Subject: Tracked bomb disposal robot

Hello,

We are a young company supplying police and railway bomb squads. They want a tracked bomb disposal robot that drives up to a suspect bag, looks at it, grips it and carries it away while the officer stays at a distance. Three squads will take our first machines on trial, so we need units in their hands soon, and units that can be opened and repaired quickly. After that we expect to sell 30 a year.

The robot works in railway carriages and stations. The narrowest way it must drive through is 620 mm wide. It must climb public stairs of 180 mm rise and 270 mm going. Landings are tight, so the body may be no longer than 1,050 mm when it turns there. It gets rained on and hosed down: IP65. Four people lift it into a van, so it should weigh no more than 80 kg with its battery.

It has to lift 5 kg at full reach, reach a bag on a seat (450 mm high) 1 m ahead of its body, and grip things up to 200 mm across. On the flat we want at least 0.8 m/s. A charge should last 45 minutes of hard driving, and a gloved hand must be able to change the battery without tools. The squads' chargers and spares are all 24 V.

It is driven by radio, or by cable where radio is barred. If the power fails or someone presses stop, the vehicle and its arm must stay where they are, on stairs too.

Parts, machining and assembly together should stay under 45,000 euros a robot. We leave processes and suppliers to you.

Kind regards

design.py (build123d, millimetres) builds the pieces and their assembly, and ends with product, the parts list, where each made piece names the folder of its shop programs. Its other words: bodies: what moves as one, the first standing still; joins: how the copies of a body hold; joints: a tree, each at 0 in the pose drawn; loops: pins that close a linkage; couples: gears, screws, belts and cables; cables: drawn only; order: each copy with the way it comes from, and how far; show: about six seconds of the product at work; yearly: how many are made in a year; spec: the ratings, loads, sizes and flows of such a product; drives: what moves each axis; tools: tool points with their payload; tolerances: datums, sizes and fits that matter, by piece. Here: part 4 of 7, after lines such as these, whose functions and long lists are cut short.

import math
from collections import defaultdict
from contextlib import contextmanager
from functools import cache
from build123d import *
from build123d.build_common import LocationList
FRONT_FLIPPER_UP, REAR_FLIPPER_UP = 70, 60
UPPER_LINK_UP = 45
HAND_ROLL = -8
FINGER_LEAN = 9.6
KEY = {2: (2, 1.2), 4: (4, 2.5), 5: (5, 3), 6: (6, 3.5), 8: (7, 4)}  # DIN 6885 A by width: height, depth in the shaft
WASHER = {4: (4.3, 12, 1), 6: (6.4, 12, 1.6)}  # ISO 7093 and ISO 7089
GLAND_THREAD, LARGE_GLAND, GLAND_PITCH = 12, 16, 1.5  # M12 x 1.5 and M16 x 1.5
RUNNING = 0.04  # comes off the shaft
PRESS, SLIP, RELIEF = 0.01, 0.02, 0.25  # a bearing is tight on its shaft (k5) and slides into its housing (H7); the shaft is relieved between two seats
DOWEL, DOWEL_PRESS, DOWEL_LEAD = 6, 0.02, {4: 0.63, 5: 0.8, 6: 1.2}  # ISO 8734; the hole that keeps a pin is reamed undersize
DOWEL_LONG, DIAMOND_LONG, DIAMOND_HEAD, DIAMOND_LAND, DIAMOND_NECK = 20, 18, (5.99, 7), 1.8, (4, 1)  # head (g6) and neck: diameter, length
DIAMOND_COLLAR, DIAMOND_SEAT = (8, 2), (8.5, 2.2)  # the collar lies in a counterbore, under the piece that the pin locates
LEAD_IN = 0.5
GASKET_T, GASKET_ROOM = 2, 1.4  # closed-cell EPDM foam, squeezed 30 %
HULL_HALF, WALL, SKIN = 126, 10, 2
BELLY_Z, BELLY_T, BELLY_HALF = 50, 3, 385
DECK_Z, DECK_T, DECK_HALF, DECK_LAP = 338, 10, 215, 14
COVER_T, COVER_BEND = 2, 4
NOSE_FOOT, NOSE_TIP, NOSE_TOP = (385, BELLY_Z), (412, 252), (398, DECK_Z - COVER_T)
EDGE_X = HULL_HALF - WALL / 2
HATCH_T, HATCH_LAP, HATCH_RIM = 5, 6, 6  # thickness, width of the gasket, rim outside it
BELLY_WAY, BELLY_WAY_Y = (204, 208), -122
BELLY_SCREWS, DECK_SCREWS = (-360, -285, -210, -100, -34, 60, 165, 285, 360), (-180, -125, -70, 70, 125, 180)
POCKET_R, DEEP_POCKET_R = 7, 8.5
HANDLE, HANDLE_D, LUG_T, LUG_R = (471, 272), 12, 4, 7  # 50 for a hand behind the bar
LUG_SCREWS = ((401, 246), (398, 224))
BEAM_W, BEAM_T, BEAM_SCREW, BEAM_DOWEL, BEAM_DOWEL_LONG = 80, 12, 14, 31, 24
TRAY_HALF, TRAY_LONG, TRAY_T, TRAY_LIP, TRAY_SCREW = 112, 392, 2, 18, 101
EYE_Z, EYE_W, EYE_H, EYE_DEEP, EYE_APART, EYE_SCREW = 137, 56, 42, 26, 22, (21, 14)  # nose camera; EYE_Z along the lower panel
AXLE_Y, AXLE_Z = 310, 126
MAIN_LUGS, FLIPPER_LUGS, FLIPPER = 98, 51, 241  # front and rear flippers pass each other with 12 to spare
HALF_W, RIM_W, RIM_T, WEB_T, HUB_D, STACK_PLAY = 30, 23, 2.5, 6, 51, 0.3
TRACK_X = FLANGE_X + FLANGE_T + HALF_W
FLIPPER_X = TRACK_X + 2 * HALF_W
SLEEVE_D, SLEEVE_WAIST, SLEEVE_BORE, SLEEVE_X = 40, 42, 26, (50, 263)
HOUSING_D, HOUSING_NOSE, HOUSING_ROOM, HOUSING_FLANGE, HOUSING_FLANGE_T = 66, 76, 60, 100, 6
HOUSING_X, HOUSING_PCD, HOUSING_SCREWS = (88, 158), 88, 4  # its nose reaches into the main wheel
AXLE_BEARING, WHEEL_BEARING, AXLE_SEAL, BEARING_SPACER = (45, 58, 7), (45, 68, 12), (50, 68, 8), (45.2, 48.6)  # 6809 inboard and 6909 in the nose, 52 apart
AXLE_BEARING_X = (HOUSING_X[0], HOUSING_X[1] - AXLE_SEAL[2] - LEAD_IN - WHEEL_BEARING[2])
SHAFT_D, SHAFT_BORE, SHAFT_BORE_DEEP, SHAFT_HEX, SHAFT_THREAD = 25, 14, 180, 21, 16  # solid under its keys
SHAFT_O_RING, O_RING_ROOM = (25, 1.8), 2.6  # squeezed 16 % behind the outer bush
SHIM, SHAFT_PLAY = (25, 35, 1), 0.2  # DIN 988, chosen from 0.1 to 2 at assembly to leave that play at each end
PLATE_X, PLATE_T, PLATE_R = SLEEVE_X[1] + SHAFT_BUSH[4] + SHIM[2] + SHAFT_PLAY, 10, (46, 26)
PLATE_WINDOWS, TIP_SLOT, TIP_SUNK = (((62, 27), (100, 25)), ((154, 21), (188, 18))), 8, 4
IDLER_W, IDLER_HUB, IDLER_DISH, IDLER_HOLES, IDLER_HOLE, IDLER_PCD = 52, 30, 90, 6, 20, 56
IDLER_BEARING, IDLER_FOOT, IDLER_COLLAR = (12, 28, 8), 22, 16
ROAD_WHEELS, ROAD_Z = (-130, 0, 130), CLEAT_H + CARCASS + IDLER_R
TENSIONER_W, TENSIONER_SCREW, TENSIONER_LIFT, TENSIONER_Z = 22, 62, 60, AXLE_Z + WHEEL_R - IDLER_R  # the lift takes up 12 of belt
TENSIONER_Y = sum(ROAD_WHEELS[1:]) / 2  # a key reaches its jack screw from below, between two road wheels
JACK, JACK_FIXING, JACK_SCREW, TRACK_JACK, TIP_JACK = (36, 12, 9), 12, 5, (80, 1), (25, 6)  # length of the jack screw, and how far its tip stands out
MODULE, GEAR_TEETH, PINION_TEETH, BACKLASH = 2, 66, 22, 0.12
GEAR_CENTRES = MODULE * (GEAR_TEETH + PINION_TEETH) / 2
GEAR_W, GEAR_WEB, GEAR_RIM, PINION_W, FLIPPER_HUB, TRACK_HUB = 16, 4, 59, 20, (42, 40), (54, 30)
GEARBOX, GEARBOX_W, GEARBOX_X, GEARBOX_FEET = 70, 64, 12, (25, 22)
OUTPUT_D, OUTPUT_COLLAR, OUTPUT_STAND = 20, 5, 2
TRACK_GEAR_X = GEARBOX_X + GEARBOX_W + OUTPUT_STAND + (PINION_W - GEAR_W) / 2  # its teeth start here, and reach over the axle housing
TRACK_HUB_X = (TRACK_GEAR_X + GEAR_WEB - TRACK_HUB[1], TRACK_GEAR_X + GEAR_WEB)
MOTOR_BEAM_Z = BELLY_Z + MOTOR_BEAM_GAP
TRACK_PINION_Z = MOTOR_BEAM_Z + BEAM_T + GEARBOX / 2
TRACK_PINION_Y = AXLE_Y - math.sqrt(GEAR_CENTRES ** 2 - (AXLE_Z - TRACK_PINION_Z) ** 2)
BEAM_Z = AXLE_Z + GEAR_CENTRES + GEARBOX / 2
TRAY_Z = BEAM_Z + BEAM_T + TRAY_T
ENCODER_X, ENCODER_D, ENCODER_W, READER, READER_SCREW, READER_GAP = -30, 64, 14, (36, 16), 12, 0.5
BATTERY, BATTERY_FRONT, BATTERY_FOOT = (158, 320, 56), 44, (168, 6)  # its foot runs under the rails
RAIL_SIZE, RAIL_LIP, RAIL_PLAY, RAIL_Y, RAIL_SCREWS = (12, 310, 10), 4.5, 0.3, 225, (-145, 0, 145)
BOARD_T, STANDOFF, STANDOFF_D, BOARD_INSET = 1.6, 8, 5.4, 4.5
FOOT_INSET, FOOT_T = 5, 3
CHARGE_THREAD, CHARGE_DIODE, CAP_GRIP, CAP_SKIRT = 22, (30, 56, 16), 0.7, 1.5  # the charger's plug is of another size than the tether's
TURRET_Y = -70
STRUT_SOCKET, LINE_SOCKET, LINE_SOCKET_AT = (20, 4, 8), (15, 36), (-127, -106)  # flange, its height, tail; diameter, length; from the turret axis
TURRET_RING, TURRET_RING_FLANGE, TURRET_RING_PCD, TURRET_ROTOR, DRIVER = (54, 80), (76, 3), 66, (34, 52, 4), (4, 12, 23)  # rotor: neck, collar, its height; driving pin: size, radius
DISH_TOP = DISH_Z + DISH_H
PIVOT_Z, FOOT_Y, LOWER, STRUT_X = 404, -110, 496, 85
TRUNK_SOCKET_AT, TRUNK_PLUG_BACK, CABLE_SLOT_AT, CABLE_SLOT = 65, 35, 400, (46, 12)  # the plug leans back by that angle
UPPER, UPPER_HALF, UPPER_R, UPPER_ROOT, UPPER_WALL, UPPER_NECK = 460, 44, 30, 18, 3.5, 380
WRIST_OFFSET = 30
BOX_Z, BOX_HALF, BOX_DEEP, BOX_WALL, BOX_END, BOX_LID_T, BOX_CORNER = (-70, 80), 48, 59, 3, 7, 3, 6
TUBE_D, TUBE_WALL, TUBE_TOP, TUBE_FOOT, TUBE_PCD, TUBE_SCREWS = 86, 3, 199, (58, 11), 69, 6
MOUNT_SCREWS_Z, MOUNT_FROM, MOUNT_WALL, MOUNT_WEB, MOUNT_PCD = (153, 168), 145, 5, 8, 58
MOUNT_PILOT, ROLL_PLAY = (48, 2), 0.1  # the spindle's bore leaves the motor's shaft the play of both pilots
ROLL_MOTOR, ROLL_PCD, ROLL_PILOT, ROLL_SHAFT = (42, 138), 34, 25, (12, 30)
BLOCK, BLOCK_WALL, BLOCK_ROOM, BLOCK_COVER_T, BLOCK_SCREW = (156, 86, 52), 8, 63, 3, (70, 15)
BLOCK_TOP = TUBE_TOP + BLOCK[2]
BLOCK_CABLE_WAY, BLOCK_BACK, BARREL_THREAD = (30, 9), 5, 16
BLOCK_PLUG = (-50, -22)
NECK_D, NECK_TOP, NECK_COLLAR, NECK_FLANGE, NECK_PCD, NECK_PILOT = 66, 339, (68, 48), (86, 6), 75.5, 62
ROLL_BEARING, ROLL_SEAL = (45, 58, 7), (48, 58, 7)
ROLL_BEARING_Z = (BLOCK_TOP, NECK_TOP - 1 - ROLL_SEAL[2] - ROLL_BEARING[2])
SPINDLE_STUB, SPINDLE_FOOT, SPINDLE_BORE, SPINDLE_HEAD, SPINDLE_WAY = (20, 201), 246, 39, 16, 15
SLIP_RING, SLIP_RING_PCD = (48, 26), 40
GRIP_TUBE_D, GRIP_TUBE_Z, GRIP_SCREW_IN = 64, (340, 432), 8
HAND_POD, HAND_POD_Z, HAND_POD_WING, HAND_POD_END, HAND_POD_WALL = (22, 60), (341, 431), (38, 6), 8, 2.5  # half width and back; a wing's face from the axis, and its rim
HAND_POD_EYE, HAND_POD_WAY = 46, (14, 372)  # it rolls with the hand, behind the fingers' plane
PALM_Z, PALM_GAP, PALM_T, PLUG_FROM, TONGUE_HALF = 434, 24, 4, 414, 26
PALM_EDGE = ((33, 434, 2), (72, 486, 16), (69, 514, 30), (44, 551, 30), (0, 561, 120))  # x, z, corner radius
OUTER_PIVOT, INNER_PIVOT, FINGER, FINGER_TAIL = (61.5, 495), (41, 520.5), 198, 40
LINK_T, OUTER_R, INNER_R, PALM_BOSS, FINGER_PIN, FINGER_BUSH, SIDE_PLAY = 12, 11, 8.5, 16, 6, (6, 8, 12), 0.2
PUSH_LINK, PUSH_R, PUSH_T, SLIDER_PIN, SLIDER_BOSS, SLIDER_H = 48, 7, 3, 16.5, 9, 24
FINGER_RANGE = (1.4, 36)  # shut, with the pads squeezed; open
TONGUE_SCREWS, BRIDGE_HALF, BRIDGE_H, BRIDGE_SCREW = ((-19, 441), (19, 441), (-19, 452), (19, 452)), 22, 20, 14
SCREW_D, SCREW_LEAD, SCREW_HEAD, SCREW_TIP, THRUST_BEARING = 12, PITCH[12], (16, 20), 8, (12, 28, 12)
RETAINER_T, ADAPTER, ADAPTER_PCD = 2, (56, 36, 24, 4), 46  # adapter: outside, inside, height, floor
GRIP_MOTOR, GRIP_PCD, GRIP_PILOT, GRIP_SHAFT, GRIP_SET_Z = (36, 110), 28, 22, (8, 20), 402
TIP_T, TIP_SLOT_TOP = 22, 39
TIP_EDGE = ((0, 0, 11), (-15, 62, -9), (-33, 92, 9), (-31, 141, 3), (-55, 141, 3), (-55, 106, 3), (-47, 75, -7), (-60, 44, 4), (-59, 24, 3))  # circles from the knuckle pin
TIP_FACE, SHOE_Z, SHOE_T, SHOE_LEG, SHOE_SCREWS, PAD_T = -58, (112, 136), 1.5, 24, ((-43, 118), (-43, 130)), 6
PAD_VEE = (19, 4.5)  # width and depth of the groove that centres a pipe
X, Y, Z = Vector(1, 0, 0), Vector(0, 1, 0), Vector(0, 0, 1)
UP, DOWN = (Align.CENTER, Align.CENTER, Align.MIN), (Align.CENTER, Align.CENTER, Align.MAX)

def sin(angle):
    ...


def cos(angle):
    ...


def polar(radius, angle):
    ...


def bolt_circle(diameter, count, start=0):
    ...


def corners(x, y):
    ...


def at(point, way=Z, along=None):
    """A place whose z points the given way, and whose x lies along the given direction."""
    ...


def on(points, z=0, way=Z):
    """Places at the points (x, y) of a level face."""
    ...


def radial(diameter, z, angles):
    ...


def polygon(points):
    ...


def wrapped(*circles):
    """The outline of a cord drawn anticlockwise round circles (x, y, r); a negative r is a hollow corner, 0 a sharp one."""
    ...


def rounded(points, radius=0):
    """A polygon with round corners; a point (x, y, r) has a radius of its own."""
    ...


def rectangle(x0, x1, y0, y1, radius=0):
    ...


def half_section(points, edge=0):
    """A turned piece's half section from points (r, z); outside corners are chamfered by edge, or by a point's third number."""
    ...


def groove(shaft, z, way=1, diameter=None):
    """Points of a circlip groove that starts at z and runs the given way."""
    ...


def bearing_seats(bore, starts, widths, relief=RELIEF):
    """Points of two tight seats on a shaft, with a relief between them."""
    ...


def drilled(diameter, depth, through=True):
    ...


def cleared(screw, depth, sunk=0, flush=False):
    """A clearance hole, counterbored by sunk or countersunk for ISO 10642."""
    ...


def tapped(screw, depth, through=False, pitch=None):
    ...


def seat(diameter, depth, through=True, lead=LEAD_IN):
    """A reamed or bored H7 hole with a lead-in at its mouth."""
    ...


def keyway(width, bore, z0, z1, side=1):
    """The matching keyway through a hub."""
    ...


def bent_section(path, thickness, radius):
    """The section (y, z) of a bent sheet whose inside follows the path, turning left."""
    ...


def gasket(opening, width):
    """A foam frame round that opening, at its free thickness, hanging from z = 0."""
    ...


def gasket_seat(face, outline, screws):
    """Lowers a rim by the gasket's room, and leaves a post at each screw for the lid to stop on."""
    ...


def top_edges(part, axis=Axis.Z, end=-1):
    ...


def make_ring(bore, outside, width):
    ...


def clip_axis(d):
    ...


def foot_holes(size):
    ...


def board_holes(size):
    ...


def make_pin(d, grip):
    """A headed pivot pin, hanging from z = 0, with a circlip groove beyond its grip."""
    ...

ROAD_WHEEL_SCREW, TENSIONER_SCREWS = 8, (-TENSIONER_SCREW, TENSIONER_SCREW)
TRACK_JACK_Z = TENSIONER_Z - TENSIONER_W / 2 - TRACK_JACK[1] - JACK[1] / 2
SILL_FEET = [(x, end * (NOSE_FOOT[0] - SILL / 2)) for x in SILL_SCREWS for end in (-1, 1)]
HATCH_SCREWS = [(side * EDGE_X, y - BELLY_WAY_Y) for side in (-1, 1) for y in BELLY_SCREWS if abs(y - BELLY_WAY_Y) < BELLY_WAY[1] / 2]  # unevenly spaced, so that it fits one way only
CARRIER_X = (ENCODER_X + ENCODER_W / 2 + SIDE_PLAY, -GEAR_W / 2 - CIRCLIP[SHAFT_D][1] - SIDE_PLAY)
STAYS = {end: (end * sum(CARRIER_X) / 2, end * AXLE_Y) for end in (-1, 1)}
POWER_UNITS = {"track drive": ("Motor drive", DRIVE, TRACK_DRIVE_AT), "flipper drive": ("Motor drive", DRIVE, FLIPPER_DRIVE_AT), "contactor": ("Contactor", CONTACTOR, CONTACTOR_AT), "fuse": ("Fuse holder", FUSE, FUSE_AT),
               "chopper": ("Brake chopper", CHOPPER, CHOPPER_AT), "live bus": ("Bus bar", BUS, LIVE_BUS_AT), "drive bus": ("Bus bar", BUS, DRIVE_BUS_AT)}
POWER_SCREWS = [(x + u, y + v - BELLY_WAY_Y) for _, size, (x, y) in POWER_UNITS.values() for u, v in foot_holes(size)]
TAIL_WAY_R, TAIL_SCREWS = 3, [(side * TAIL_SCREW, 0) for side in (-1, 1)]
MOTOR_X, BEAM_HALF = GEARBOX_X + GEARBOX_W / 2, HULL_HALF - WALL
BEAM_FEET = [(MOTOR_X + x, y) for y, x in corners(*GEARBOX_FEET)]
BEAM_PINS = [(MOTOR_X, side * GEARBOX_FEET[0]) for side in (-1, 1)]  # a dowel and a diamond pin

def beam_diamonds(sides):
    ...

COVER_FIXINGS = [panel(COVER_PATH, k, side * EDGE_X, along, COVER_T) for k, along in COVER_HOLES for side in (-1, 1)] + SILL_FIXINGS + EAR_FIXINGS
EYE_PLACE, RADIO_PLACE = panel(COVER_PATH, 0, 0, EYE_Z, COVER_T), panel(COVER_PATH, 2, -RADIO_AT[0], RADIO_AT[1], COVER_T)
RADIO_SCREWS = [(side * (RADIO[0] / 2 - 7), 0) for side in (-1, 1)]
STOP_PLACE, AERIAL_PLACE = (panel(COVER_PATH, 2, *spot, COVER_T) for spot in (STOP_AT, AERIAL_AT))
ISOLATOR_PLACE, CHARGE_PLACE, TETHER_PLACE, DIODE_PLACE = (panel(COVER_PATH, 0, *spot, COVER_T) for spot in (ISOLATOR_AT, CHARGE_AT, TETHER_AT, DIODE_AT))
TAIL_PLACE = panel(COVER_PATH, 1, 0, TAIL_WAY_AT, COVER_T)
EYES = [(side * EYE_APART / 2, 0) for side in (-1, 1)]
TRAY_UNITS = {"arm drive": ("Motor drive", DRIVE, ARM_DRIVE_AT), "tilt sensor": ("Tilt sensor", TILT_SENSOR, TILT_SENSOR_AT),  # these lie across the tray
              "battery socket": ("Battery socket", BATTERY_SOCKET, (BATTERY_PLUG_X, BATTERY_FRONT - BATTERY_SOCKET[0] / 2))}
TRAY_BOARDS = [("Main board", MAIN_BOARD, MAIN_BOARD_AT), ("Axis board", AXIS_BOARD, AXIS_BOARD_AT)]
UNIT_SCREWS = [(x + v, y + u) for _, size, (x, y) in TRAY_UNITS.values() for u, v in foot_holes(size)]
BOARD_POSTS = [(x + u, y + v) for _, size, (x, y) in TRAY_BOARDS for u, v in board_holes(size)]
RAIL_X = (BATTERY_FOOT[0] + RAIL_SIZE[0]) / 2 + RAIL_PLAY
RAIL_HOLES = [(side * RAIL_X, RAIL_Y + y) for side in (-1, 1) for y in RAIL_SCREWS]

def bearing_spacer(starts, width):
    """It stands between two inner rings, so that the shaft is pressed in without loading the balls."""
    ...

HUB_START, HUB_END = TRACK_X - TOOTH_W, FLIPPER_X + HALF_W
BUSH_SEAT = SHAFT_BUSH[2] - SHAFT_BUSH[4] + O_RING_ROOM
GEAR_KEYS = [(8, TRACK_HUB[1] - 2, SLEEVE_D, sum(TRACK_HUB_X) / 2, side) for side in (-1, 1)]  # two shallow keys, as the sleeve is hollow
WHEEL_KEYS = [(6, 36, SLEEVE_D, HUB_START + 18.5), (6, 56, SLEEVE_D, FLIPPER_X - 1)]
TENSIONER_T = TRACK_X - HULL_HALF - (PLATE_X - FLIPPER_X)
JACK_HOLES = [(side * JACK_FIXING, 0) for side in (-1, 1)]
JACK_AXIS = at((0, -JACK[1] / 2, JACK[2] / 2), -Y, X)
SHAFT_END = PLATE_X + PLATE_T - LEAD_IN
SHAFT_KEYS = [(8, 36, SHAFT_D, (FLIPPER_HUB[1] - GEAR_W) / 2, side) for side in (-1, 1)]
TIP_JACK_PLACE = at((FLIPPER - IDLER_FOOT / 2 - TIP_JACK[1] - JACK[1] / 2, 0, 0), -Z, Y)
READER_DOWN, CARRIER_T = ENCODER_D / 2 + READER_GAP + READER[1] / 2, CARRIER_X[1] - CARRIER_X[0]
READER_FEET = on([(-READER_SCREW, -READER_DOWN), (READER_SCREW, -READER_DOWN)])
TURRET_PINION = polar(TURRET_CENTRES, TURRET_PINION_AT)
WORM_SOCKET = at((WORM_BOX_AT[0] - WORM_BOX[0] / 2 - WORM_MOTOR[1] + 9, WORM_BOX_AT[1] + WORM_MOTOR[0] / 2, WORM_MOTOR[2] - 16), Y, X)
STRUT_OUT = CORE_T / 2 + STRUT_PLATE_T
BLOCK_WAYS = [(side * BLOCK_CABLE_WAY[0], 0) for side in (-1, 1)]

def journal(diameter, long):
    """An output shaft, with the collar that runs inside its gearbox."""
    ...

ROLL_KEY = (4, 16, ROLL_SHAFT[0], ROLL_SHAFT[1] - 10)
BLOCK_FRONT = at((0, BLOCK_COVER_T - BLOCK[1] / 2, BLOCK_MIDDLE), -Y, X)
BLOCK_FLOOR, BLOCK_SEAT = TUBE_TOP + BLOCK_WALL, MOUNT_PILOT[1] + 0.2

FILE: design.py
BLOCK_PLUG_PLACE = at((*BLOCK_PLUG, TUBE_TOP), -Z)
SLIP_RING_TAPS = on(bolt_circle(SLIP_RING_PCD, 2, 90), 0, -Z)


def block_outline():
    return rectangle(-BLOCK[0] / 2, BLOCK[0] / 2, -BLOCK[2] / 2, BLOCK[2] / 2, 2)


def block_room():
    return rectangle(-BLOCK_ROOM, BLOCK_ROOM, BLOCK_WALL - BLOCK[2] / 2, BLOCK[2] / 2 - BLOCK_WALL, DEEP_POCKET_R)


@cache
def make_forearm_block():
    deep = BLOCK[1] - BLOCK_COVER_T
    with BuildPart() as block:
        extrude(BLOCK_FRONT * block_outline(), deep, Y)
        extrude(BLOCK_FRONT * block_room(), deep - BLOCK_BACK, Y, mode=Mode.SUBTRACT)
        gasket_seat(BLOCK_FRONT, block_outline(), corners(*BLOCK_SCREW))
        with Locations(*[BLOCK_FRONT * Pos(*p) for p in corners(*BLOCK_SCREW)]):
            tapped(4, 10)
        with Locations((0, 0, BLOCK_TOP)):
            seat(NECK_PILOT, BLOCK_WALL)
            with Locations(*bolt_circle(NECK_PCD, 4, 45)):
                tapped(4, BLOCK_WALL, True)
        with Locations(BLOCK_PLUG_PLACE):
            tapped(5, BLOCK_WALL, True)
        with Locations(at((0, 0, TUBE_TOP), -Z, X)):
            seat(MOUNT_PILOT[0], BLOCK_SEAT, False)
            drilled(ROLL_PILOT, BLOCK_WALL)
            with Locations(*bolt_circle(MOUNT_PCD, 4, 45)):
                tapped(6, BLOCK_WALL, True)
            with Locations(*BLOCK_WAYS):
                drilled(BLOCK_CABLE_WAY[1], BLOCK_WALL)
            with Locations(*on(bolt_circle(SLIP_RING_PCD, 2, 90), -BLOCK_SEAT)):
                cleared(3, BLOCK_WALL - BLOCK_SEAT, 3.2)
    return block.part


@cache
def make_block_cover():
    with BuildPart() as plate:
        extrude(block_outline(), BLOCK_COVER_T, Z)
        with Locations(*on(corners(*BLOCK_SCREW), BLOCK_COVER_T)):
            cleared(4, BLOCK_COVER_T)
    return plate.part


@cache
def make_block_gasket():
    with BuildPart() as foam:
        gasket(block_room(), BOX_WALL)
    return foam.part


@cache
def make_slip_ring():
    with BuildPart() as case:
        add(make_ring(SPINDLE_STUB[0] + 12.1, *SLIP_RING))
        with Locations(*SLIP_RING_TAPS):
            tapped(3, 7)
    return case.part


@cache
def make_neck():
    (flange, thick), (_, race, wide), (lower, upper), pilot = NECK_FLANGE, ROLL_BEARING, ROLL_BEARING_Z, (NECK_PILOT - RUNNING) / 2
    race, collar, step_z = race + SLIP, NECK_COLLAR[0] / 2, NECK_TOP - NECK_COLLAR[1]
    with BuildPart() as neck:
        revolve(half_section([(race / 2, BLOCK_TOP - 2), (pilot, BLOCK_TOP - 2), (pilot, BLOCK_TOP), (flange / 2, BLOCK_TOP), (flange / 2, BLOCK_TOP + thick), (NECK_D / 2, BLOCK_TOP + thick), (NECK_D / 2, step_z), (collar, step_z, 0), (collar, NECK_TOP), (race / 2, NECK_TOP),
                              (race / 2, upper), (race / 2 - 2, upper, 0), (race / 2 - 2, lower + wide, 0), (race / 2, lower + wide)], LEAD_IN), Axis.Z)
        with Locations(*on(bolt_circle(NECK_PCD, 4, 45), BLOCK_TOP + thick)):
            cleared(4, thick)
    return neck.part


@cache
def make_roll_spacer():
    with BuildPart() as spacer:
        bearing_spacer(ROLL_BEARING_Z, ROLL_BEARING[2])
    return spacer.part


GRIP_BORE = GRIP_TUBE_D - 2 * TUBE_WALL
GRIP_SCREW_PLACES = [radial(GRIP_TUBE_D, z, (45, 135, 225, 315)) for z in (GRIP_TUBE_Z[0] + GRIP_SCREW_IN, GRIP_TUBE_Z[1] - GRIP_SCREW_IN)]
SPINDLE_FLOOR = SPINDLE_FOOT + 10


@cache
def make_roll_spindle():
    (stub, foot), r, seal, head = SPINDLE_STUB, (ROLL_BEARING[0] + PRESS) / 2, ROLL_SEAL[0] / 2, (GRIP_BORE - RUNNING) / 2
    collar, top, bore = ROLL_BEARING_Z[1] + ROLL_BEARING[2], GRIP_TUBE_Z[0] + SPINDLE_HEAD, (ROLL_SHAFT[0] + ROLL_PLAY) / 2
    with BuildPart() as spindle:
        revolve(half_section([(bore, foot), ((stub - RUNNING) / 2, foot), ((stub - RUNNING) / 2, SPINDLE_FOOT), (r, SPINDLE_FOOT), *groove(ROLL_BEARING[0], ROLL_BEARING_Z[0], -1, 2 * r)[::-1],
                              *bearing_seats(ROLL_BEARING[0], ROLL_BEARING_Z, [ROLL_BEARING[2]] * 2), (seal, collar), (seal, GRIP_TUBE_Z[0]), (head, GRIP_TUBE_Z[0]), (head, top),
                              (SPINDLE_BORE / 2, top), (SPINDLE_BORE / 2, SPINDLE_FLOOR), (bore, SPINDLE_FLOOR, 0)], LEAD_IN), Axis.Z)
        keyway(ROLL_KEY[0], ROLL_SHAFT[0], foot, SPINDLE_FLOOR)
        with Locations(at((-SPINDLE_WAY, 0, SPINDLE_FOOT), -Z)):
            drilled(7, SPINDLE_FLOOR - SPINDLE_FOOT)
        with Locations(*[p * Pos(0, 0, -TUBE_WALL) for p in GRIP_SCREW_PLACES[0]]):
            tapped(4, (GRIP_BORE - SPINDLE_BORE) / 2 + 1, True)
    return spindle.part


# ---- Gripper; flat pieces have y up the forearm

def slider_height(lean):
    tail = Vector(OUTER_PIVOT) - Vector(polar(FINGER_TAIL, 90 - lean))
    return tail.Y + math.sqrt(PUSH_LINK ** 2 - (tail.X - SLIDER_PIN) ** 2)


SLIDER_Z, SLIDER_ENDS = slider_height(FINGER_LEAN), [round(slider_height(lean), 1) for lean in FINGER_RANGE]
TONGUE_TOP, BRIDGE_Z = SLIDER_ENDS[0] - SLIDER_H / 2, SLIDER_ENDS[1] + SLIDER_H / 2
BRIDGE_SCREWS = [(side * BRIDGE_SCREW, BRIDGE_Z + BRIDGE_H / 2) for side in (-1, 1)]
PALM_PIVOTS = [(side * x, z) for side in (-1, 1) for x, z in (OUTER_PIVOT, INNER_PIVOT)]
KNUCKLE = Vector(INNER_PIVOT) - Vector(OUTER_PIVOT)
ADAPTER_TOP = PLUG_FROM - RETAINER_T
GRIP_MOTOR_Z = ADAPTER_TOP - ADAPTER[2]
HAND_EYES = on([(x, HAND_POD_EYE) for x, _ in EYES], HAND_POD_Z[1])
HAND_POD_SCREWS = [p * Pos(0, 0, HAND_POD_WING[0] - GRIP_TUBE_D / 2) for row in GRIP_SCREW_PLACES for p in row[:2]]


@cache
def make_gripper_tube():
    low, high = GRIP_TUBE_Z
    with BuildPart() as tube:
        revolve(half_section([(GRIP_BORE / 2, low), (GRIP_TUBE_D / 2, low), (GRIP_TUBE_D / 2, high), (GRIP_BORE / 2, high)], LEAD_IN), Axis.Z)
        with Locations(*GRIP_SCREW_PLACES[0], *GRIP_SCREW_PLACES[1]):
            cleared(4, TUBE_WALL + 1)
        with Locations(*radial(GRIP_TUBE_D, HAND_POD_WAY[1], [90])):
            drilled(HAND_POD_WAY[0], TUBE_WALL + 2)
    return tube.part


@cache
def make_hand_pod():
    """A saddle on the back of the gripper's tube, under its four rear screws; camera and lamp look up between the fingers."""
    (half, back), (low, high), (face, rim) = HAND_POD, HAND_POD_Z, HAND_POD_WING
    wing = [tuple(Vector(out, -rim).rotate(Axis.Z, 45))[:2] for out in (GRIP_BORE / 2, face)]
    side = [(*wing[0], 0), (*wing[1], 1), (half, face / cos(45) - half, POCKET_R), (half, back, 3)]
    room = rectangle(HAND_POD_WALL - half, half - HAND_POD_WALL, low + HAND_POD_END, high - HAND_POD_END, POCKET_R)
    with BuildPart() as pod:
        extrude(Pos(0, 0, low) * rounded(side + [(-x, y, r) for x, y, r in side[::-1]]), high - low, Z)
        Cylinder(GRIP_TUBE_D / 2, high, align=UP, mode=Mode.SUBTRACT)
        extrude(Plane.XZ * room, back - HAND_POD_WALL, Y, mode=Mode.SUBTRACT)
        with Locations(*HAND_EYES):
            tapped(BARREL_THREAD, HAND_POD_END + POCKET_R, True, GLAND_PITCH)
        with Locations(*HAND_POD_SCREWS):
            cleared(4, face - GRIP_TUBE_D / 2 + 1)
    return pod.part


@cache
def make_palm_base():
    r, race, wide, way = (GRIP_BORE - RUNNING) / 2, THRUST_BEARING[1] + SLIP, THRUST_BEARING[2], SCREW_D / 2 + 3
    with BuildPart() as base:
        revolve(half_section([(race / 2, PLUG_FROM), (r, PLUG_FROM), (r, GRIP_TUBE_Z[1]), (GRIP_TUBE_D / 2, GRIP_TUBE_Z[1], 0), (GRIP_TUBE_D / 2, TONGUE_TOP, 0), (way, TONGUE_TOP), (way, PLUG_FROM + wide + 2, 0),
                              (race / 2 - 2, PLUG_FROM + wide + 2), (race / 2 - 2, PLUG_FROM + wide, 0), (race / 2, PLUG_FROM + wide)], LEAD_IN), Axis.Z)
        extrude(Pos(0, 0, PALM_Z) * Face(Wire.make_circle(GRIP_TUBE_D), [rectangle(-TONGUE_HALF, TONGUE_HALF, -PALM_GAP / 2, PALM_GAP / 2).outer_wire()]), TONGUE_TOP - PALM_Z, Z, mode=Mode.SUBTRACT)
        with Locations(*[at((x, -PALM_GAP / 2, z), -Y) for x, z in TONGUE_SCREWS]):
            tapped(4, PALM_GAP, True)
        with Locations(*on(bolt_circle(ADAPTER_PCD, 4), PLUG_FROM, -Z)):
            tapped(4, 10)
        with Locations(*[p * Pos(0, 0, -TUBE_WALL) for p in GRIP_SCREW_PLACES[1]]):
            tapped(4, 9)
    return base.part


@cache
def make_bearing_retainer():
    with BuildPart() as ring:
        Cylinder(ADAPTER[0] / 2, RETAINER_T, align=UP)
        with Locations((0, 0, RETAINER_T)):
            drilled(THRUST_BEARING[1] - 5, RETAINER_T)
            with Locations(*bolt_circle(ADAPTER_PCD, 4)):
                cleared(4, RETAINER_T)
    return ring.part


@cache
def make_motor_adapter():
    outside, inside, high, floor = ADAPTER
    with BuildPart() as cup:
        revolve(half_section([(GRIP_PILOT / 2, 0, 0.3), (outside / 2, 0), (outside / 2, high), (inside / 2, high), (inside / 2, floor), (GRIP_PILOT / 2, floor, 0)], LEAD_IN), Axis.Z)
        with Locations(*on(bolt_circle(GRIP_PCD, 4), floor)):
            cleared(3, floor)
        with Locations(*on(bolt_circle(ADAPTER_PCD, 4), high)):
            cleared(4, high)
        with Locations(*radial(outside, GRIP_SET_Z - GRIP_MOTOR_Z, [45])):
            drilled(6, (outside - inside) / 2 + 1)
    return cup.part


@cache
def make_grip_shaft():
    diameter, long = GRIP_SHAFT
    with BuildPart() as shaft:
        revolve(half_section(journal(*GRIP_SHAFT), LEAD_IN), Axis.Z)
        extrude(Pos(0, 0, long) * rectangle(diameter / 2 - 1, diameter, -diameter, diameter), 15, -Z, mode=Mode.SUBTRACT)
    return shaft.part


SCREW_THREAD = (TONGUE_TOP - 1, BRIDGE_Z - 1)


@cache
def make_lead_screw():  # M12
    (head, long), r, tip, (start, end) = SCREW_HEAD, SCREW_D / 2, (SCREW_TIP - RUNNING) / 2, SCREW_THREAD
    with BuildPart() as screw:
        revolve(half_section([(0, PLUG_FROM - long), (head / 2, PLUG_FROM - long), (head / 2, PLUG_FROM, 0.3), (r, PLUG_FROM), *groove(SCREW_D, PLUG_FROM + THRUST_BEARING[2]), (r, start - 4, 0), (r - 1.4, start - 4), (r - 1.4, start), (r, start, 0),
                              (r, end, 1.5), (tip, end), (tip, end + BRIDGE_H - 2), (0, end + BRIDGE_H - 2)], LEAD_IN), Axis.Z)
        with Locations(at((0, 0, PLUG_FROM - long), -Z)):
            drilled(GRIP_SHAFT[0], GRIP_MOTOR_Z + GRIP_SHAFT[1] + 1 - PLUG_FROM + long, False)
        with Locations(*radial(head, GRIP_SET_Z, [0])):
            tapped(4, head / 2 - 2.5, True)
    return screw.part


@cache
def make_slider():
    r = 3
    arm = wrapped((0, -PUSH_R - r, 0), (SLIDER_BOSS, -PUSH_R - r - 1, 0), (SLIDER_BOSS + r, -PUSH_R - r, -r), (SLIDER_PIN, 0, PUSH_R), (SLIDER_BOSS + r, PUSH_R + r, -r), (SLIDER_BOSS, PUSH_R + r + 1, 0), (0, PUSH_R + r, 0))
    with BuildPart() as slider:
        extrude([Rot(Z=turn) * Pos(0, 0, -LINK_T / 2) * arm for turn in (0, 180)], LINK_T, Z)
        Box(2 * SLIDER_BOSS, SLIDER_H, PALM_GAP - SIDE_PLAY)
        with Locations(*on([(-SLIDER_PIN, 0), (SLIDER_PIN, 0)], LINK_T / 2)):
            seat(FINGER_PIN, LINK_T, lead=0.3)
        with Locations(at((0, SLIDER_H / 2, 0), Y)):
            tapped(SCREW_D, SLIDER_H, True, SCREW_LEAD)
    return slider.part


@cache
def make_palm_bridge():
    with BuildPart() as bridge:
        extrude(Pos(0, 0, -PALM_GAP / 2) * rectangle(-BRIDGE_HALF, BRIDGE_HALF, 0, BRIDGE_H, 2), PALM_GAP, Z)
        with Locations(*on([(x, z - BRIDGE_Z) for x, z in BRIDGE_SCREWS], PALM_GAP / 2)):
            tapped(4, PALM_GAP, True)
        with Locations(at((0, 0, 0), -Y)):
            seat(SCREW_TIP, BRIDGE_H)
    return bridge.part


@cache
def make_palm_plate():
    """Its inside on z = 0."""
    boss = (PALM_GAP - LINK_T) / 2 - SIDE_PLAY
    with BuildPart() as plate:
        extrude(rounded([*PALM_EDGE, *[(-x, z, r) for x, z, r in PALM_EDGE[-2::-1]]]), PALM_T, Z)
        chamfer(top_edges(plate), 1)
        with Locations(*PALM_PIVOTS):
            Cylinder(PALM_BOSS / 2 - 1, boss, align=DOWN)
        with Locations(*on(PALM_PIVOTS, PALM_T)):
            seat(FINGER_PIN, PALM_T + boss, lead=0.3)
        with Locations(*on([*TONGUE_SCREWS, *BRIDGE_SCREWS], PALM_T)):
            cleared(4, PALM_T, flush=True)
    return plate.part


def link(start, end, radius, thick, holes, bore):
    extrude(Pos(0, 0, -thick / 2) * wrapped((start, 0, radius), (end, 0, radius)), thick, Z)
    with Locations(*on([(x, 0) for x in holes], thick / 2)):
        seat(bore, thick, lead=0.3)


@cache
def make_outer_finger_link():
    with BuildPart() as bar:
        link(-FINGER_TAIL, FINGER, OUTER_R, LINK_T, (-FINGER_TAIL, 0, FINGER), FINGER_BUSH[1])
    return bar.part


@cache
def make_inner_finger_link():
    with BuildPart() as bar:
        link(0, FINGER, INNER_R, LINK_T, (0, FINGER), FINGER_BUSH[1])
    return bar.part


@cache
def make_push_link():
    with BuildPart() as bar:
        link(0, PUSH_LINK, PUSH_R, PUSH_T, (0, PUSH_LINK), FINGER_PIN)
    return bar.part


@cache
def make_fingertip():
    with BuildPart() as tip:
        extrude(Pos(0, 0, -TIP_T / 2) * wrapped(*TIP_EDGE), TIP_T, Z)
        extrude(Pos(0, 0, -LINK_T / 2 - SIDE_PLAY) * rectangle(-80, 40, -20, TIP_SLOT_TOP), LINK_T + 2 * SIDE_PLAY, Z, mode=Mode.SUBTRACT)
        with Locations(*on([(0, 0), (KNUCKLE.X, KNUCKLE.Y)], TIP_T / 2)):
            seat(FINGER_PIN, TIP_T, lead=0.3)
        with Locations(*on(SHOE_SCREWS, TIP_T / 2)):
            tapped(3, TIP_T, True)
    return tip.part


SHOE_HALF = TIP_T / 2 + 0.1
SHOE_PATH = ((SHOE_LEG, SHOE_HALF), (-SHOE_T, SHOE_HALF), (-SHOE_T, -SHOE_HALF), (SHOE_LEG, -SHOE_HALF))


@cache
def make_tip_shoe():
    """Its height along x; the fingertip's face lies on y = 0."""
    with BuildPart() as shoe:
        extrude(bent_section(SHOE_PATH, SHOE_T, SHOE_T), SHOE_Z[1] - SHOE_Z[0], X)
        with Locations(*[at((z - SHOE_Z[0], x - TIP_FACE, side * (SHOE_HALF + SHOE_T)), Z * side) for x, z in SHOE_SCREWS for side in (-1, 1)]):
            cleared(3, SHOE_T)
    return shoe.part


@cache
def make_grip_pad():
    """Its height along x and its back on y = 0, like the shoe."""
    half, high, (wide, deep) = TIP_T / 2 - SHOE_T, SHOE_Z[1] - SHOE_Z[0], PAD_VEE
    with BuildPart() as pad:
        extrude(Pos(0, 0, -half) * polygon([(0, 0), (0, -PAD_T), ((high - wide) / 2, -PAD_T), (high / 2, deep - PAD_T), ((high + wide) / 2, -PAD_T), (high, -PAD_T), (high, 0)]), 2 * half, Z)
    return pad.part


def make_palm_pin():
    return make_pin(FINGER_PIN, PALM_GAP + 2 * PALM_T)


def make_knuckle_pin():
    return make_pin(FINGER_PIN, TIP_T)


def make_push_pin():
    return make_pin(FINGER_PIN, LINK_T + 2 * (PUSH_T + SIDE_PLAY))


# ---- Where each copy lies, what it moves with, and the order of assembly

PLACES, BODIES, JOINS, ORDER, JOINTS, GROUPS = defaultdict(list), defaultdict(list), [], [[]], [], []
SIDES, ENDS = {-1: "left", 1: "right"}, {-1: "front", 1: "rear"}


def numbers(vector):
    return [round(v, 4) + 0 for v in Vector(vector)]


def point(place, *local):
    return (place * Pos(*local)).position


def heading(place, way=Z):
    return point(place, *way) - place.position


def copy(piece, body, place):
    PLACES[piece].append(place)
    BODIES[body].append(f"{piece}-{len(PLACES[piece])}")
    return BODIES[body][-1]


def step(copies, way, travel):
    ORDER[-1].append({"put": copies, "from": numbers(way.normalized()), "travel": travel} if ORDER[-1] else {"put": copies})


def put(piece, body, *places, way=Z, travel=60, **joins):
    """Adds copies that come from that way of their own; a keyword names a join and the copy that it is made with."""
    copies, steps = [copy(piece, body, place) for place in places], defaultdict(list)
    for name, place in zip(copies, places):
        steps[tuple(numbers(heading(place, way)))].append(name)
    for direction, names in steps.items():
        step(names, Vector(direction), travel)
    JOINS.extend([name, other, kind] for name in copies for kind, other in joins.items())
    return copies[0]


def unit(fixed, moving, way, travel=60):
    """The two parts (piece, body, place) of a bought unit."""
    pair = [copy(*fixed), copy(*moving)]
    step(pair, heading(fixed[2], way), travel)
    return pair


def bearing(name, place, way, housing, outer_body, inner_body, join="glue"):
    """Slides a bearing into its housing on retaining compound, or presses it in, and gives its inner ring."""
    outer, inner = unit((f"{name} outer ring", outer_body, place), (f"{name} inner ring", inner_body, place), way)
    JOINS.append([outer, housing, join])
    return inner


def bearing_pair(name, frame, starts, width, housing, outer_body, inner_body, second=None):
    """Two bearings with a spacer between their inner rings, which bears the force when the shaft is pressed in."""
    first = bearing(f"{name} bearing", frame * Pos(0, 0, starts[0]), -Z, housing, outer_body, inner_body)
    put(f"{name} spacer", inner_body, frame * Pos(0, 0, starts[0] + width), travel=90)
    return first, bearing(f"{second or name} bearing", frame * Pos(0, 0, starts[1]), Z, housing, outer_body, inner_body)


def press(shaft, *rings):
    JOINS.extend([ring, shaft, "press"] for ring in rings)


def sealed(piece, *others):
    """A screwed joint that is bedded in liquid flange sealant."""
    JOINS.extend([piece, other, "glue"] for other in others)  # the sealant only keeps water out, and the screws carry the load


def screws(head, d, length, body, *places):
    # each screw is set with a locking and sealing compound of medium strength, which no join lists
    return put(f"{head} screw M{d}x{length}", body, *places, travel=length + 2)


def key(body, shaft, width, length, diameter, z, side=1):
    put(f"Key {width}x{length}", body, shaft * at((side * (diameter / 2 - KEY[width][1]), 0, z), X * side, Z), travel=10)


def dowels(d, length, body, piece, *places):
    put(f"Dowel {d}x{length}", body, *[place * Pos(0, 0, -length) for place in places], travel=length + 8, press=piece)


def diamond_pins(body, piece, *places):
    """Their lands lie across the line to their dowels, so that the holes' distance may scatter."""
    put("Diamond pin", body, *[place * Pos(0, 0, -DIAMOND_SEAT[1]) for place in places], travel=DIAMOND_LONG, press=piece)


def circlip(body, shaft, frame, diameter, z, way=1, travel=10):
    put(f"Circlip {diameter}", body, frame * at((0, 0, z), Z * way, X), way=Y if diameter == FINGER_PIN else Z, travel=travel, snap=shaft)


@contextmanager
def aside(name, way, travel, *last):
    """What is put within is built on the bench first, and comes in as one; last are its moves next to its place, from there outward."""
    ORDER.append([])
    yield
    GROUPS.append(name)
    name = f"{name} {GROUPS.count(name)}"
    steps = ORDER.pop()
    way_in = {"path": [numbers(move) for move in (*last, way * travel)]} if last else {"from": numbers(way.normalized()), "travel": travel}
    ORDER[-1] += [{"group": name, "steps": steps}, {"put": [f"@{name}"], **(way_in if ORDER[-1] else {})}]


def hinge(name, on_body, moves, place, axis=X, **words):
    JOINTS.append({"name": name, "type": "hinge", "on": on_body, "moves": moves, "at": numbers(place.position), "axis": numbers(axis), **words})


def within(frame, places):
    return [frame * place for place in places]


def across(side, y, z, angle=0, x=0):
    """A place on an axis across the robot, with z pointing to that side and x raised by the angle from the rear."""
    return at((side * x, y, z), X * side, (0, *polar(1, angle)))


def in_mesh(gear_angle, gear_teeth, toward, pinion_teeth):
    """The angle of a pinion that stands that way from its gear."""
    return toward + 180 + ((toward - gear_angle) * gear_teeth + 180) / pinion_teeth


COUPLES, DRIVES, LOOPS = [], [], []
KEY_UP, FLIPPER_ANGLE = 90, {-1: 180 - FRONT_FLIPPER_UP, 1: REAR_FLIPPER_UP}
UNDERSIDE = BELLY_Z - BELLY_T
HATCH = Pos(0, BELLY_WAY_Y, UNDERSIDE)
SLEEVES, WHEEL_HALVES, MESHES, SHELL = {}, defaultdict(list), {}, {}


def wheel(side, end):
    return f"{SIDES[side]} {ENDS[end]} wheel"


def wheel_joint(side, end):
    return f"{SIDES[side]} track" if end > 0 else wheel(side, end)


def idler(name, carrier, place):
    """An idler on its two bearings, held on its axle by a cap."""
    with aside("idler", heading(place), 60):
        body = put("Idler", name, place)
        for way in (-1, 1):
            bearing("Idler bearing", place * at((0, 0, way * (IDLER_HUB / 2 - IDLER_BEARING[2])), Z * way, X), Z, body, name, carrier, "press")
    put("Axle cap", carrier, place * Pos(0, 0, IDLER_HUB / 2 + SIDE_PLAY), travel=20)
    screws("Flush", 6, 25, carrier, place * Pos(0, 0, IDLER_HUB))
    hinge(name, carrier, name, place)
    return body


def axle_unit(side, end):
    """Housing, bearings, seal and the sleeve that carries the wheels."""
    body, frame = wheel(side, end), across(side, end * AXLE_Y, AXLE_Z, KEY_UP)
    with aside("axle unit", X * side, 90):
        housing = put("Axle housing", "hull", frame)
        sealed(housing, SHELL[side])
        rings = bearing_pair("Axle", frame, AXLE_BEARING_X, AXLE_BEARING[2], housing, "hull", body, "Wheel")
        put("Axle seal", "hull", frame * Pos(0, 0, HOUSING_X[1] - AXLE_SEAL[2]), press=housing)
        sleeve = SLEEVES[side, end] = put("Wheel sleeve", body, frame, travel=120)
        press(sleeve, *rings)
        put("Shaft O-ring", body, frame * Pos(0, 0, SLEEVE_X[1] - BUSH_SEAT + O_RING_ROOM / 2), travel=20)
        put("Sleeve bush", body, frame * at((0, 0, SLEEVE_X[0]), -Z), frame * Pos(0, 0, SLEEVE_X[1]), travel=20, press=sleeve)
        circlip(body, sleeve, frame, AXLE_BEARING[0], HOUSING_X[0], -1, 45)
    screws("Cap", 5, 16, "hull", *within(frame, on(bolt_circle(HOUSING_PCD, HOUSING_SCREWS, 45), HULL_HALF + HOUSING_FLANGE_T)))
    if end > 0:
        for size in GEAR_KEYS:
            key(body, frame, *size)
        MESHES[wheel_joint(side, end)] = [put("Track gear", body, frame * Pos(0, 0, TRACK_GEAR_X), way=-Z, travel=50)]
        circlip(body, sleeve, frame, SLEEVE_D, TRACK_HUB_X[0], -1)
    hinge(wheel_joint(side, end), "hull", body, frame * Pos(0, 0, TRACK_X))


ROAD_IDLERS = defaultdict(dict)


def jack(body, place, length, out):
    """A block with a screw that pushes an idler's carrier out, before that is clamped."""
    with aside("jack", heading(place), 20):
        put("Jack block", body, place)
        screws("Cap", JACK_SCREW, length, body, place * JACK_AXIS * Pos(0, 0, length - JACK[1] - out))
    screws("Flush", 4, 16, body, *within(place, on(JACK_HOLES, JACK[2])))


def hull_side(side):
    with aside("hull side", X * side, 300):
        SHELL[side] = put("Hull side" if side > 0 else "Left hull side", "hull", at((side * HULL_HALF, 0, 0), X * side, Y * side))
        jack("hull", across(side, TENSIONER_Y, TRACK_JACK_Z, 90 - 90 * side, HULL_HALF), *TRACK_JACK)
        for end in ENDS:
            axle_unit(side, end)
        for k, y in enumerate(ROAD_WHEELS, 1):
            name, place = f"{SIDES[side]} road wheel {k}", across(side, y, ROAD_Z, x=TRACK_X)
            put("Road axle", "hull", place)
            screws("Cap", ROAD_WHEEL_SCREW, 20, "hull", at((side * (HULL_HALF - WALL), y, ROAD_Z), -X * side))
            ROAD_IDLERS[side][name] = idler(name, "hull", place)
        block, place = across(side, TENSIONER_Y, TENSIONER_Z, 90 - 90 * side, HULL_HALF), across(side, TENSIONER_Y, TENSIONER_Z, x=TRACK_X)
        with aside("tensioner", X * side, 30):
            put("Tensioner", "hull", block)
            put("Tip axle", "hull", place)
            screws("Flush", ROAD_WHEEL_SCREW, 16, "hull", block * Rot(X=180))
        clamps = within(block, on([(y, 0) for y in TENSIONER_SCREWS], TENSIONER_T))
        put("Washer M6", "hull", *clamps, travel=10)
        screws("Cap", 6, 16, "hull", *[clamp * Pos(0, 0, WASHER[6][2]) for clamp in clamps])
        name = f"{SIDES[side]} top roller"
        ROAD_IDLERS[side][name] = idler(name, "hull", place)
    screws("Button", 5, 12, "hull", *on([(side * EDGE_X, y) for y in BELLY_SCREWS if (EDGE_X, y - BELLY_WAY_Y) not in HATCH_SCREWS], UNDERSIDE, -Z))
    sealed(SHELL["belly"], SHELL[side])


def gearmotor(kind, joint, case, shaft, **rating):
    """A right-angle gearmotor with its pinion, driving that joint."""
    body = f"{joint} motor"
    pair = unit((f"{kind} gearmotor", "hull", case), (f"{kind} gearmotor shaft", body, shaft), Z)
    key(body, shaft, 6, PINION_W - 2, OUTPUT_D, OUTPUT_STAND + PINION_W / 2)
    pinion = put("Drive pinion", body, shaft * Pos(0, 0, OUTPUT_STAND))
    circlip(body, pair[1], shaft, OUTPUT_D, OUTPUT_STAND + PINION_W)
    hinge(body, "hull", body, shaft)
    DRIVES.append({"joint": joint, "by": pair, "brake": True, **rating})
    return {"follows": body, "drive": joint, "ratio": -GEAR_TEETH / PINION_TEETH, "between": [pinion]}


def on_beam(beam, frame, side=1):
    """A dowel and screws hold a gearmotor to its beam."""
    dowels(DOWEL, DOWEL_LONG, "hull", beam, frame * Pos(side * MOTOR_X, BEAM_PINS[0][1], BEAM_T))
    screws("Button", 6, 16, "hull", *within(frame, on([(side * x, y) for x, y in BEAM_FEET], BEAM_T - 4)))


def beam_ends(beam, y, z):
    """Dowels set the centre distance and carry the teeth's force, and are drawn from outside by their threads; the screws draw the hull's sides on."""
    ends = lambda apart: [at((x, y + offset, z + BEAM_T / 2), X * math.copysign(1, x)) for x, offset in corners(HULL_HALF, apart)]
    dowels(DOWEL, BEAM_DOWEL_LONG, "hull", beam, *ends(BEAM_DOWEL))
    screws("Button", 5, 20, "hull", *ends(BEAM_SCREW))


def track_drives():
    """Both gearmotors come down between the sides on their beam, and are pushed back into mesh."""
    toward = math.degrees(math.atan2(TRACK_PINION_Z - AXLE_Z, TRACK_PINION_Y - AXLE_Y))
    frame = at((0, TRACK_PINION_Y, MOTOR_BEAM_Z + BEAM_T), -Z, X)
    with aside("track drives", Z, 320, (0, *polar(5, toward)), (0, -35, 0)):
        beam = put("Motor beam", "hull", frame)
        diamond_pins("hull", beam, *within(frame, beam_diamonds(SIDES)))
        for side in SIDES:
            case, shaft = (across(side, TRACK_PINION_Y, TRACK_PINION_Z, angle, GEARBOX_X + GEARBOX_W) for angle in (180, in_mesh(KEY_UP, GEAR_TEETH, toward, PINION_TEETH)))
            with aside("track drive", Z, 40):
                COUPLES.append(gearmotor("Track", wheel_joint(side, 1), case, shaft, rated=36, peak=90, speed=500))
            on_beam(beam, frame, side)
    beam_ends(beam, TRACK_PINION_Y, MOTOR_BEAM_Z)

def flipper_shaft(end):
    body, frame = f"{ENDS[end]} flippers", across(end, end * AXLE_Y, AXLE_Z, FLIPPER_ANGLE[end])
    with aside("flipper shaft", X, 450):
        shaft = put("Flipper shaft", body, frame)
        circlip(body, shaft, frame, SHAFT_D, -GEAR_W / 2, -1, SHAFT_END)
        for size in SHAFT_KEYS:
            key(body, frame, *size)
        MESHES[body] = [put("Flipper gear", body, frame * Pos(0, 0, -GEAR_W / 2), travel=300)]
        circlip(body, shaft, frame, SHAFT_D, FLIPPER_HUB[1] - GEAR_W / 2, 1, SHAFT_END)
        carrier = at((end * CARRIER_X[0], end * AXLE_Y, AXLE_Z), X * end, Y * end)
        with aside("reader", -X * end, SHAFT_END):
            put("Reader carrier", "hull", carrier)
            put("Encoder reader", "hull", carrier, way=-Z, travel=10)
            screws("Cap", 4, 16, "hull", *within(carrier * Pos(0, 0, CARRIER_T - 4.4), READER_FEET))
        put("Encoder ring", body, frame * Pos(0, 0, ENCODER_X - ENCODER_W / 2), way=-Z, travel=SHAFT_END, glue=shaft)
    put("Reader stay", "hull", Pos(*STAYS[end], BELLY_Z), way=-X * end, travel=30)
    screws("Button", 4, 12, "hull", *on([STAYS[end]], UNDERSIDE, -Z))
    hinge(body, "hull", body, frame)


def flipper_drive(end):
    frame, z = at((0, end * AXLE_Y, BEAM_Z), Z, X * end), AXLE_Z + GEAR_CENTRES
    case, shaft = (across(-end, end * AXLE_Y, z, angle, -GEARBOX_X) for angle in (90 + 90 * end, in_mesh(FLIPPER_ANGLE[end], GEAR_TEETH, 90, PINION_TEETH)))
    with aside("flipper drive", Z, 200):
        COUPLES.append(gearmotor("Flipper", f"{ENDS[end]} flippers", case, shaft, rated=140, peak=220, speed=33))
        with aside("drive beam", Z, 60):
            beam = put("Drive beam", "hull", frame)
            diamond_pins("hull", beam, *within(frame, beam_diamonds([1])))
        on_beam(beam, frame)
    beam_ends(beam, end * AXLE_Y, BEAM_Z)


def board(piece, body, frame, size, post):
    holes = board_holes(size)
    put(piece, body, frame * Pos(0, 0, post))
    screws("Button", 3, 6, body, *within(frame, on(holes, post + BOARD_T)))


NOSE = Rot(Z=180)


def close_hull():
    for turn in (NOSE, Pos()):
        sealed(put("Sill", "hull", turn * Pos(0, *NOSE_FOOT), way=Y, travel=30), *SHELL.values())
    screws("Button", 4, 10, "hull", *on(SILL_FEET, UNDERSIDE, -Z))
    ring = Pos(0, TURRET_Y, DECK_Z - DECK_T)
    with aside("deck", Z, 100):
        SHELL["deck"] = put("Deck", "hull", Pos(0, 0, DECK_Z))
        unit(("Turret slip ring", "hull", ring), ("Turret slip ring rotor", "turret", ring), -Z, 30)
        screws("Button", 4, 10, "hull", *within(ring, on(bolt_circle(TURRET_RING_PCD, 4, 45), -TURRET_RING_FLANGE[1], -Z)))
    screws("Cap", 4, 16, "hull", *on([(side * EDGE_X, y) for side in SIDES for y in DECK_SCREWS], DECK_Z - 4.4))
    sealed(SHELL["deck"], *(SHELL[side] for side in SIDES))


def power_units():
    """Drives, contactor, fuse, chopper and both distribution blocks are wired on the bench, and plugged in as their hatch is offered up."""
    with aside("belly hatch", -Z, 60):
        hatch = put("Belly hatch", "hull", HATCH)
        put("Hatch gasket", "hull", HATCH * Pos(0, 0, GASKET_T - GASKET_ROOM), travel=10, glue=hatch)
        for piece, _, spot in POWER_UNITS.values():
            put(piece, "hull", Pos(*spot, UNDERSIDE))
        screws("Button", 4, 8, "hull", *within(HATCH, on(POWER_SCREWS, FOOT_T)))
    screws("Button", 5, 16, "hull", *within(HATCH, on(HATCH_SCREWS, -HATCH_T, -Z)))


def battery():
    """It slides in at the tail, onto its socket; two thumb screws hold the hatch behind it."""
    inside = TAIL_PLACE * Rot(Y=180)
    put("Battery", "hull", Pos(0, BATTERY_FRONT, TRAY_Z), way=Y, travel=400)
    with aside("battery hatch", heading(TAIL_PLACE), 30):
        hatch = put("Battery hatch", "hull", inside)
        put("Tail gasket", "hull", inside * Pos(0, 0, GASKET_T - GASKET_ROOM), travel=10, glue=hatch)
        put("Battery buffer", "hull", inside, travel=10, glue=hatch)
    put("Thumb screw", "hull", *within(TAIL_PLACE, on(TAIL_SCREWS, HATCH_T)), travel=20)


def electronics_tray():
    """It goes in before the deck; all its plugs lie in front of the deck, under the nose cover."""
    with aside("tray", Z, 100):
        tray = put("Tray", "hull", at((0, 0, TRAY_Z), Z, Y))
        put("Short standoff", "hull", *on(BOARD_POSTS, TRAY_Z), way=-Z, travel=15, press=tray)
        for piece, _, spot in TRAY_UNITS.values():
            put(piece, "hull", at((*spot, TRAY_Z), Z, Y))
        put("Battery rail", "hull", *[at((side * RAIL_X, RAIL_Y, TRAY_Z), Z, X * side) for side in SIDES])
        screws("Button", 4, 10, "hull", *on(UNIT_SCREWS, TRAY_Z + FOOT_T))
        screws("Button", 4, 16, "hull", *on(RAIL_HOLES, TRAY_Z + RAIL_SIZE[2]))
        put("Nut M4", "hull", *on(UNIT_SCREWS + RAIL_HOLES, TRAY_Z - TRAY_T, -Z), travel=10)
        for piece, size, spot in TRAY_BOARDS:
            board(piece, "hull", Pos(*spot, TRAY_Z), size, STANDOFF)
    screws("Button", 4, 10, "hull", *on(corners(TRAY_SCREW, AXLE_Y), TRAY_Z))


def gasketed_cover(piece, turn):
    sheet = put(piece, "hull", turn)
    put("Cover gasket", "hull", turn, way=-Y - Z, travel=20, glue=sheet)
    return sheet


def panel_fitting(piece, thread, body, place, wall):
    fitting = put(piece, body, place)
    put(f"Panel nut M{thread}", body, place * at((0, 0, -wall), -Z, X), travel=46)
    return fitting


def covers():
    with aside("nose", Z - Y, 120, -Y * (DECK_LAP + 2)):  # it is drawn forward first, from under the turret
        eyes, radio = NOSE * EYE_PLACE, NOSE * RADIO_PLACE
        sealed(gasketed_cover("Nose cover", NOSE), put("Nose pod", "hull", eyes))
        screws("Button", 4, 10, "hull", *within(eyes, on(corners(*EYE_SCREW), -COVER_T, -Z)))
        for piece, place in zip(("Barrel camera", "Barrel lamp"), on(EYES, EYE_DEEP)):
            put(piece, "hull", eyes * place, travel=30)
        put("Radio", "hull", radio * Pos(0, 0, -COVER_T), way=-Z, travel=20)
        screws("Bright", 4, 10, "hull", *within(radio, on(RADIO_SCREWS)))
    with aside("tail", Z + Y, 120):
        put("Hatch nut", "hull", *within(TAIL_PLACE, on(TAIL_SCREWS)), way=-Z, travel=10, press=gasketed_cover("Tail cover", Pos()))
        for piece, thread, place in (("Stop button", 22, STOP_PLACE), ("Isolator", 22, ISOLATOR_PLACE), ("Aerial", GLAND_THREAD, AERIAL_PLACE)):
            panel_fitting(piece, thread, "hull", place, COVER_T)
        for cap, piece, thread, place in (("Charge cap", "Charge socket", CHARGE_THREAD, CHARGE_PLACE), ("Tether cap", "Panel socket", BARREL_THREAD, TETHER_PLACE)):
            put(cap, "hull", place, travel=20, press=panel_fitting(piece, thread, "hull", place, COVER_T))
        put("Charge diode", "hull", DIODE_PLACE * at((0, 0, -COVER_T), -Z, X), travel=20)
        screws("Button", 4, 10, "hull", *within(DIODE_PLACE, on(foot_holes(CHARGE_DIODE))))
        put("Nut M4", "hull", *within(DIODE_PLACE, on(foot_holes(CHARGE_DIODE), -COVER_T - FOOT_T, -Z)), travel=10)
    upper, lower = (Vector(0, *p) for p in LUG_SCREWS)
    between = at((upper + lower) / 2, (upper - lower).cross(X))
    for end, turn in ((-1, NOSE), (1, between * Rot(Z=180) * between.inverse())):  # the rear handle is turned over, out of the battery's way
        screws("Bright", 4, 10, "hull", *within(NOSE if end < 0 else Pos(), COVER_FIXINGS))
        lugs = [turn * at((side * (HULL_HALF + LUG_T / 2), *HANDLE), X, Y) for side in SIDES]
        with aside("handle", Y * end, 60):
            put("Handle bar", "hull", turn * at((0, *HANDLE), X))
            for side, lug in zip(SIDES, lugs):
                put("Handle lug", "hull", lug, way=Z * side, travel=10)
                screws("Bright", 5, 14, "hull", lug * at((0, 0, side * LUG_T / 2), Z * side))
        screws("Bright", 4, 12, "hull", *[turn * at((side * (HULL_HALF + LUG_T), y, z), X * side) for side in SIDES for y, z in LUG_SCREWS])


BELTS = {}


def wheel_halves(side, end, x, way, piece="Wheel half"):
    frame = across(side, end * AXLE_Y, AXLE_Z, KEY_UP)
    WHEEL_HALVES[side, end, x].append(put(piece, wheel(side, end), frame * at((0, 0, x), Z * way, X), way=Z * way, travel=170))


def corded(kind, body, place, travel):
    """A track, moulded over its ply."""
    with aside("track", heading(place), travel):
        return put(f"{kind} track", body, place, overmould=put(f"{kind} cord", body, place))


def running_gear(side):
    frames = {end: across(side, end * AXLE_Y, AXLE_Z, KEY_UP) for end in ENDS}
    for end, frame in frames.items():
        for size in WHEEL_KEYS:
            key(wheel(side, end), frame, *size)
        wheel_halves(side, end, TRACK_X, -1, "Flanged wheel half")
    BELTS[side] = corded("Main", "hull", across(side, -AXLE_Y, AXLE_Z, x=TRACK_X), 170)
    for end, frame in frames.items():
        flippers, arm = f"{ENDS[end]} flippers", across(side, end * AXLE_Y, AXLE_Z, FLIPPER_ANGLE[end])
        wheel_halves(side, end, TRACK_X, 1)
        wheel_halves(side, end, FLIPPER_X, -1)
        tip, name = arm * at((FLIPPER, 0, FLIPPER_X), -Z, X), f"{SIDES[side]} {ENDS[end]} tip wheel"
        with aside("flipper belt", X * side, 100):  # the tip wheel is laid into the slack belt, before that goes on its wheel
            put("Tip axle", flippers, tip)
            roller = idler(name, flippers, tip)
            belt = corded("Flipper", flippers, arm * Pos(0, 0, FLIPPER_X), 70)
        wheel_halves(side, end, FLIPPER_X, 1)
        circlip(wheel(side, end), SLEEVES[side, end], frame, SLEEVE_D, HUB_END + STACK_PLAY, travel=25)
        put("Shim ring", flippers, arm * Pos(0, 0, PLATE_X - SHIM[2]), travel=20)
        with aside("flipper", X * side, 30):
            put("Flipper plate", flippers, arm * Pos(0, 0, PLATE_X))
            jack(flippers, arm * Pos(0, 0, PLATE_X) * TIP_JACK_PLACE, *TIP_JACK)
        screws("Button", ROAD_WHEEL_SCREW, 16, flippers, arm * Pos(FLIPPER, 0, PLATE_X + PLATE_T - TIP_SUNK))
        put("Hub cap", flippers, arm * Pos(0, 0, PLATE_X + PLATE_T), travel=20)
        COUPLES.extend({"follows": name, "drive": wheel_joint(side, end), "between": [roller, half], "belt": belt} for half in WHEEL_HALVES[side, end, FLIPPER_X])
    pairs = [(wheel_joint(side, -1), list(pair)) for pair in zip(*(WHEEL_HALVES[side, end, TRACK_X] for end in ENDS))]
    pairs += [(name, [roller, WHEEL_HALVES[side, 1, TRACK_X][0]]) for name, roller in ROAD_IDLERS[side].items()]
    COUPLES.extend({"follows": name, "drive": wheel_joint(side, 1), "between": pair, "belt": BELTS[side]} for name, pair in pairs)


def base():
    SHELL["belly"] = put("Belly plate", "hull", Pos(0, 0, UNDERSIDE))
    hull_side(-1)
    for end in ENDS:
        flipper_shaft(end)
    hull_side(1)
    track_drives()
    for end in ENDS:
        flipper_drive(end)
    for couple in COUPLES:
        couple["between"] += MESHES[couple["drive"]]
    electronics_tray()
    power_units()
    close_hull()
    covers()
    for side in SIDES:
        running_gear(side)


TURRET = Pos(0, TURRET_Y, 0)
DISH = TURRET * Pos(0, 0, DISH_TOP)
SHOULDER, ELBOW = Pos(0, 0, PIVOT_Z), at((0, 0, PIVOT_Z + LOWER), (0, sin(UPPER_LINK_UP), cos(UPPER_LINK_UP)), (0, -cos(UPPER_LINK_UP), sin(UPPER_LINK_UP)))
FOREARM = Pos(point(ELBOW, UPPER, WRIST_OFFSET, 0))
WRIST, WRIST_HUB = at(FOREARM.position, X, Y), at(FOREARM.position, X, heading(ELBOW, X))
HAND = FOREARM * Rot(Z=HAND_ROLL)
PALM = HAND * at((0, 0, 0), -Y, X)
STRUTS = {side: at((side * STRUT_X, 0, PIVOT_Z), X, Z) for side in SIDES}
TRUNK_SOCKETS = {side: STRUTS[side] * at((TRUNK_SOCKET_AT, 0, -side * STRUT_OUT), -Z * side, Y) for side in SIDES}
TRUNK_PLUGS = {side: at(point(TRUNK_SOCKETS[side], 0, 0, STRUT_SOCKET[1]), -X * side, (0, *polar(1, 90 - TRUNK_PLUG_BACK))) for side in SIDES}
ELBOW_PLUG, WORM_PLUG = DISH * at((*LINE_SOCKET_AT, clip_axis(LINE_SOCKET[0])), -Y, X), DISH * Pos(*TURRET_PINION) * WORM_SOCKET
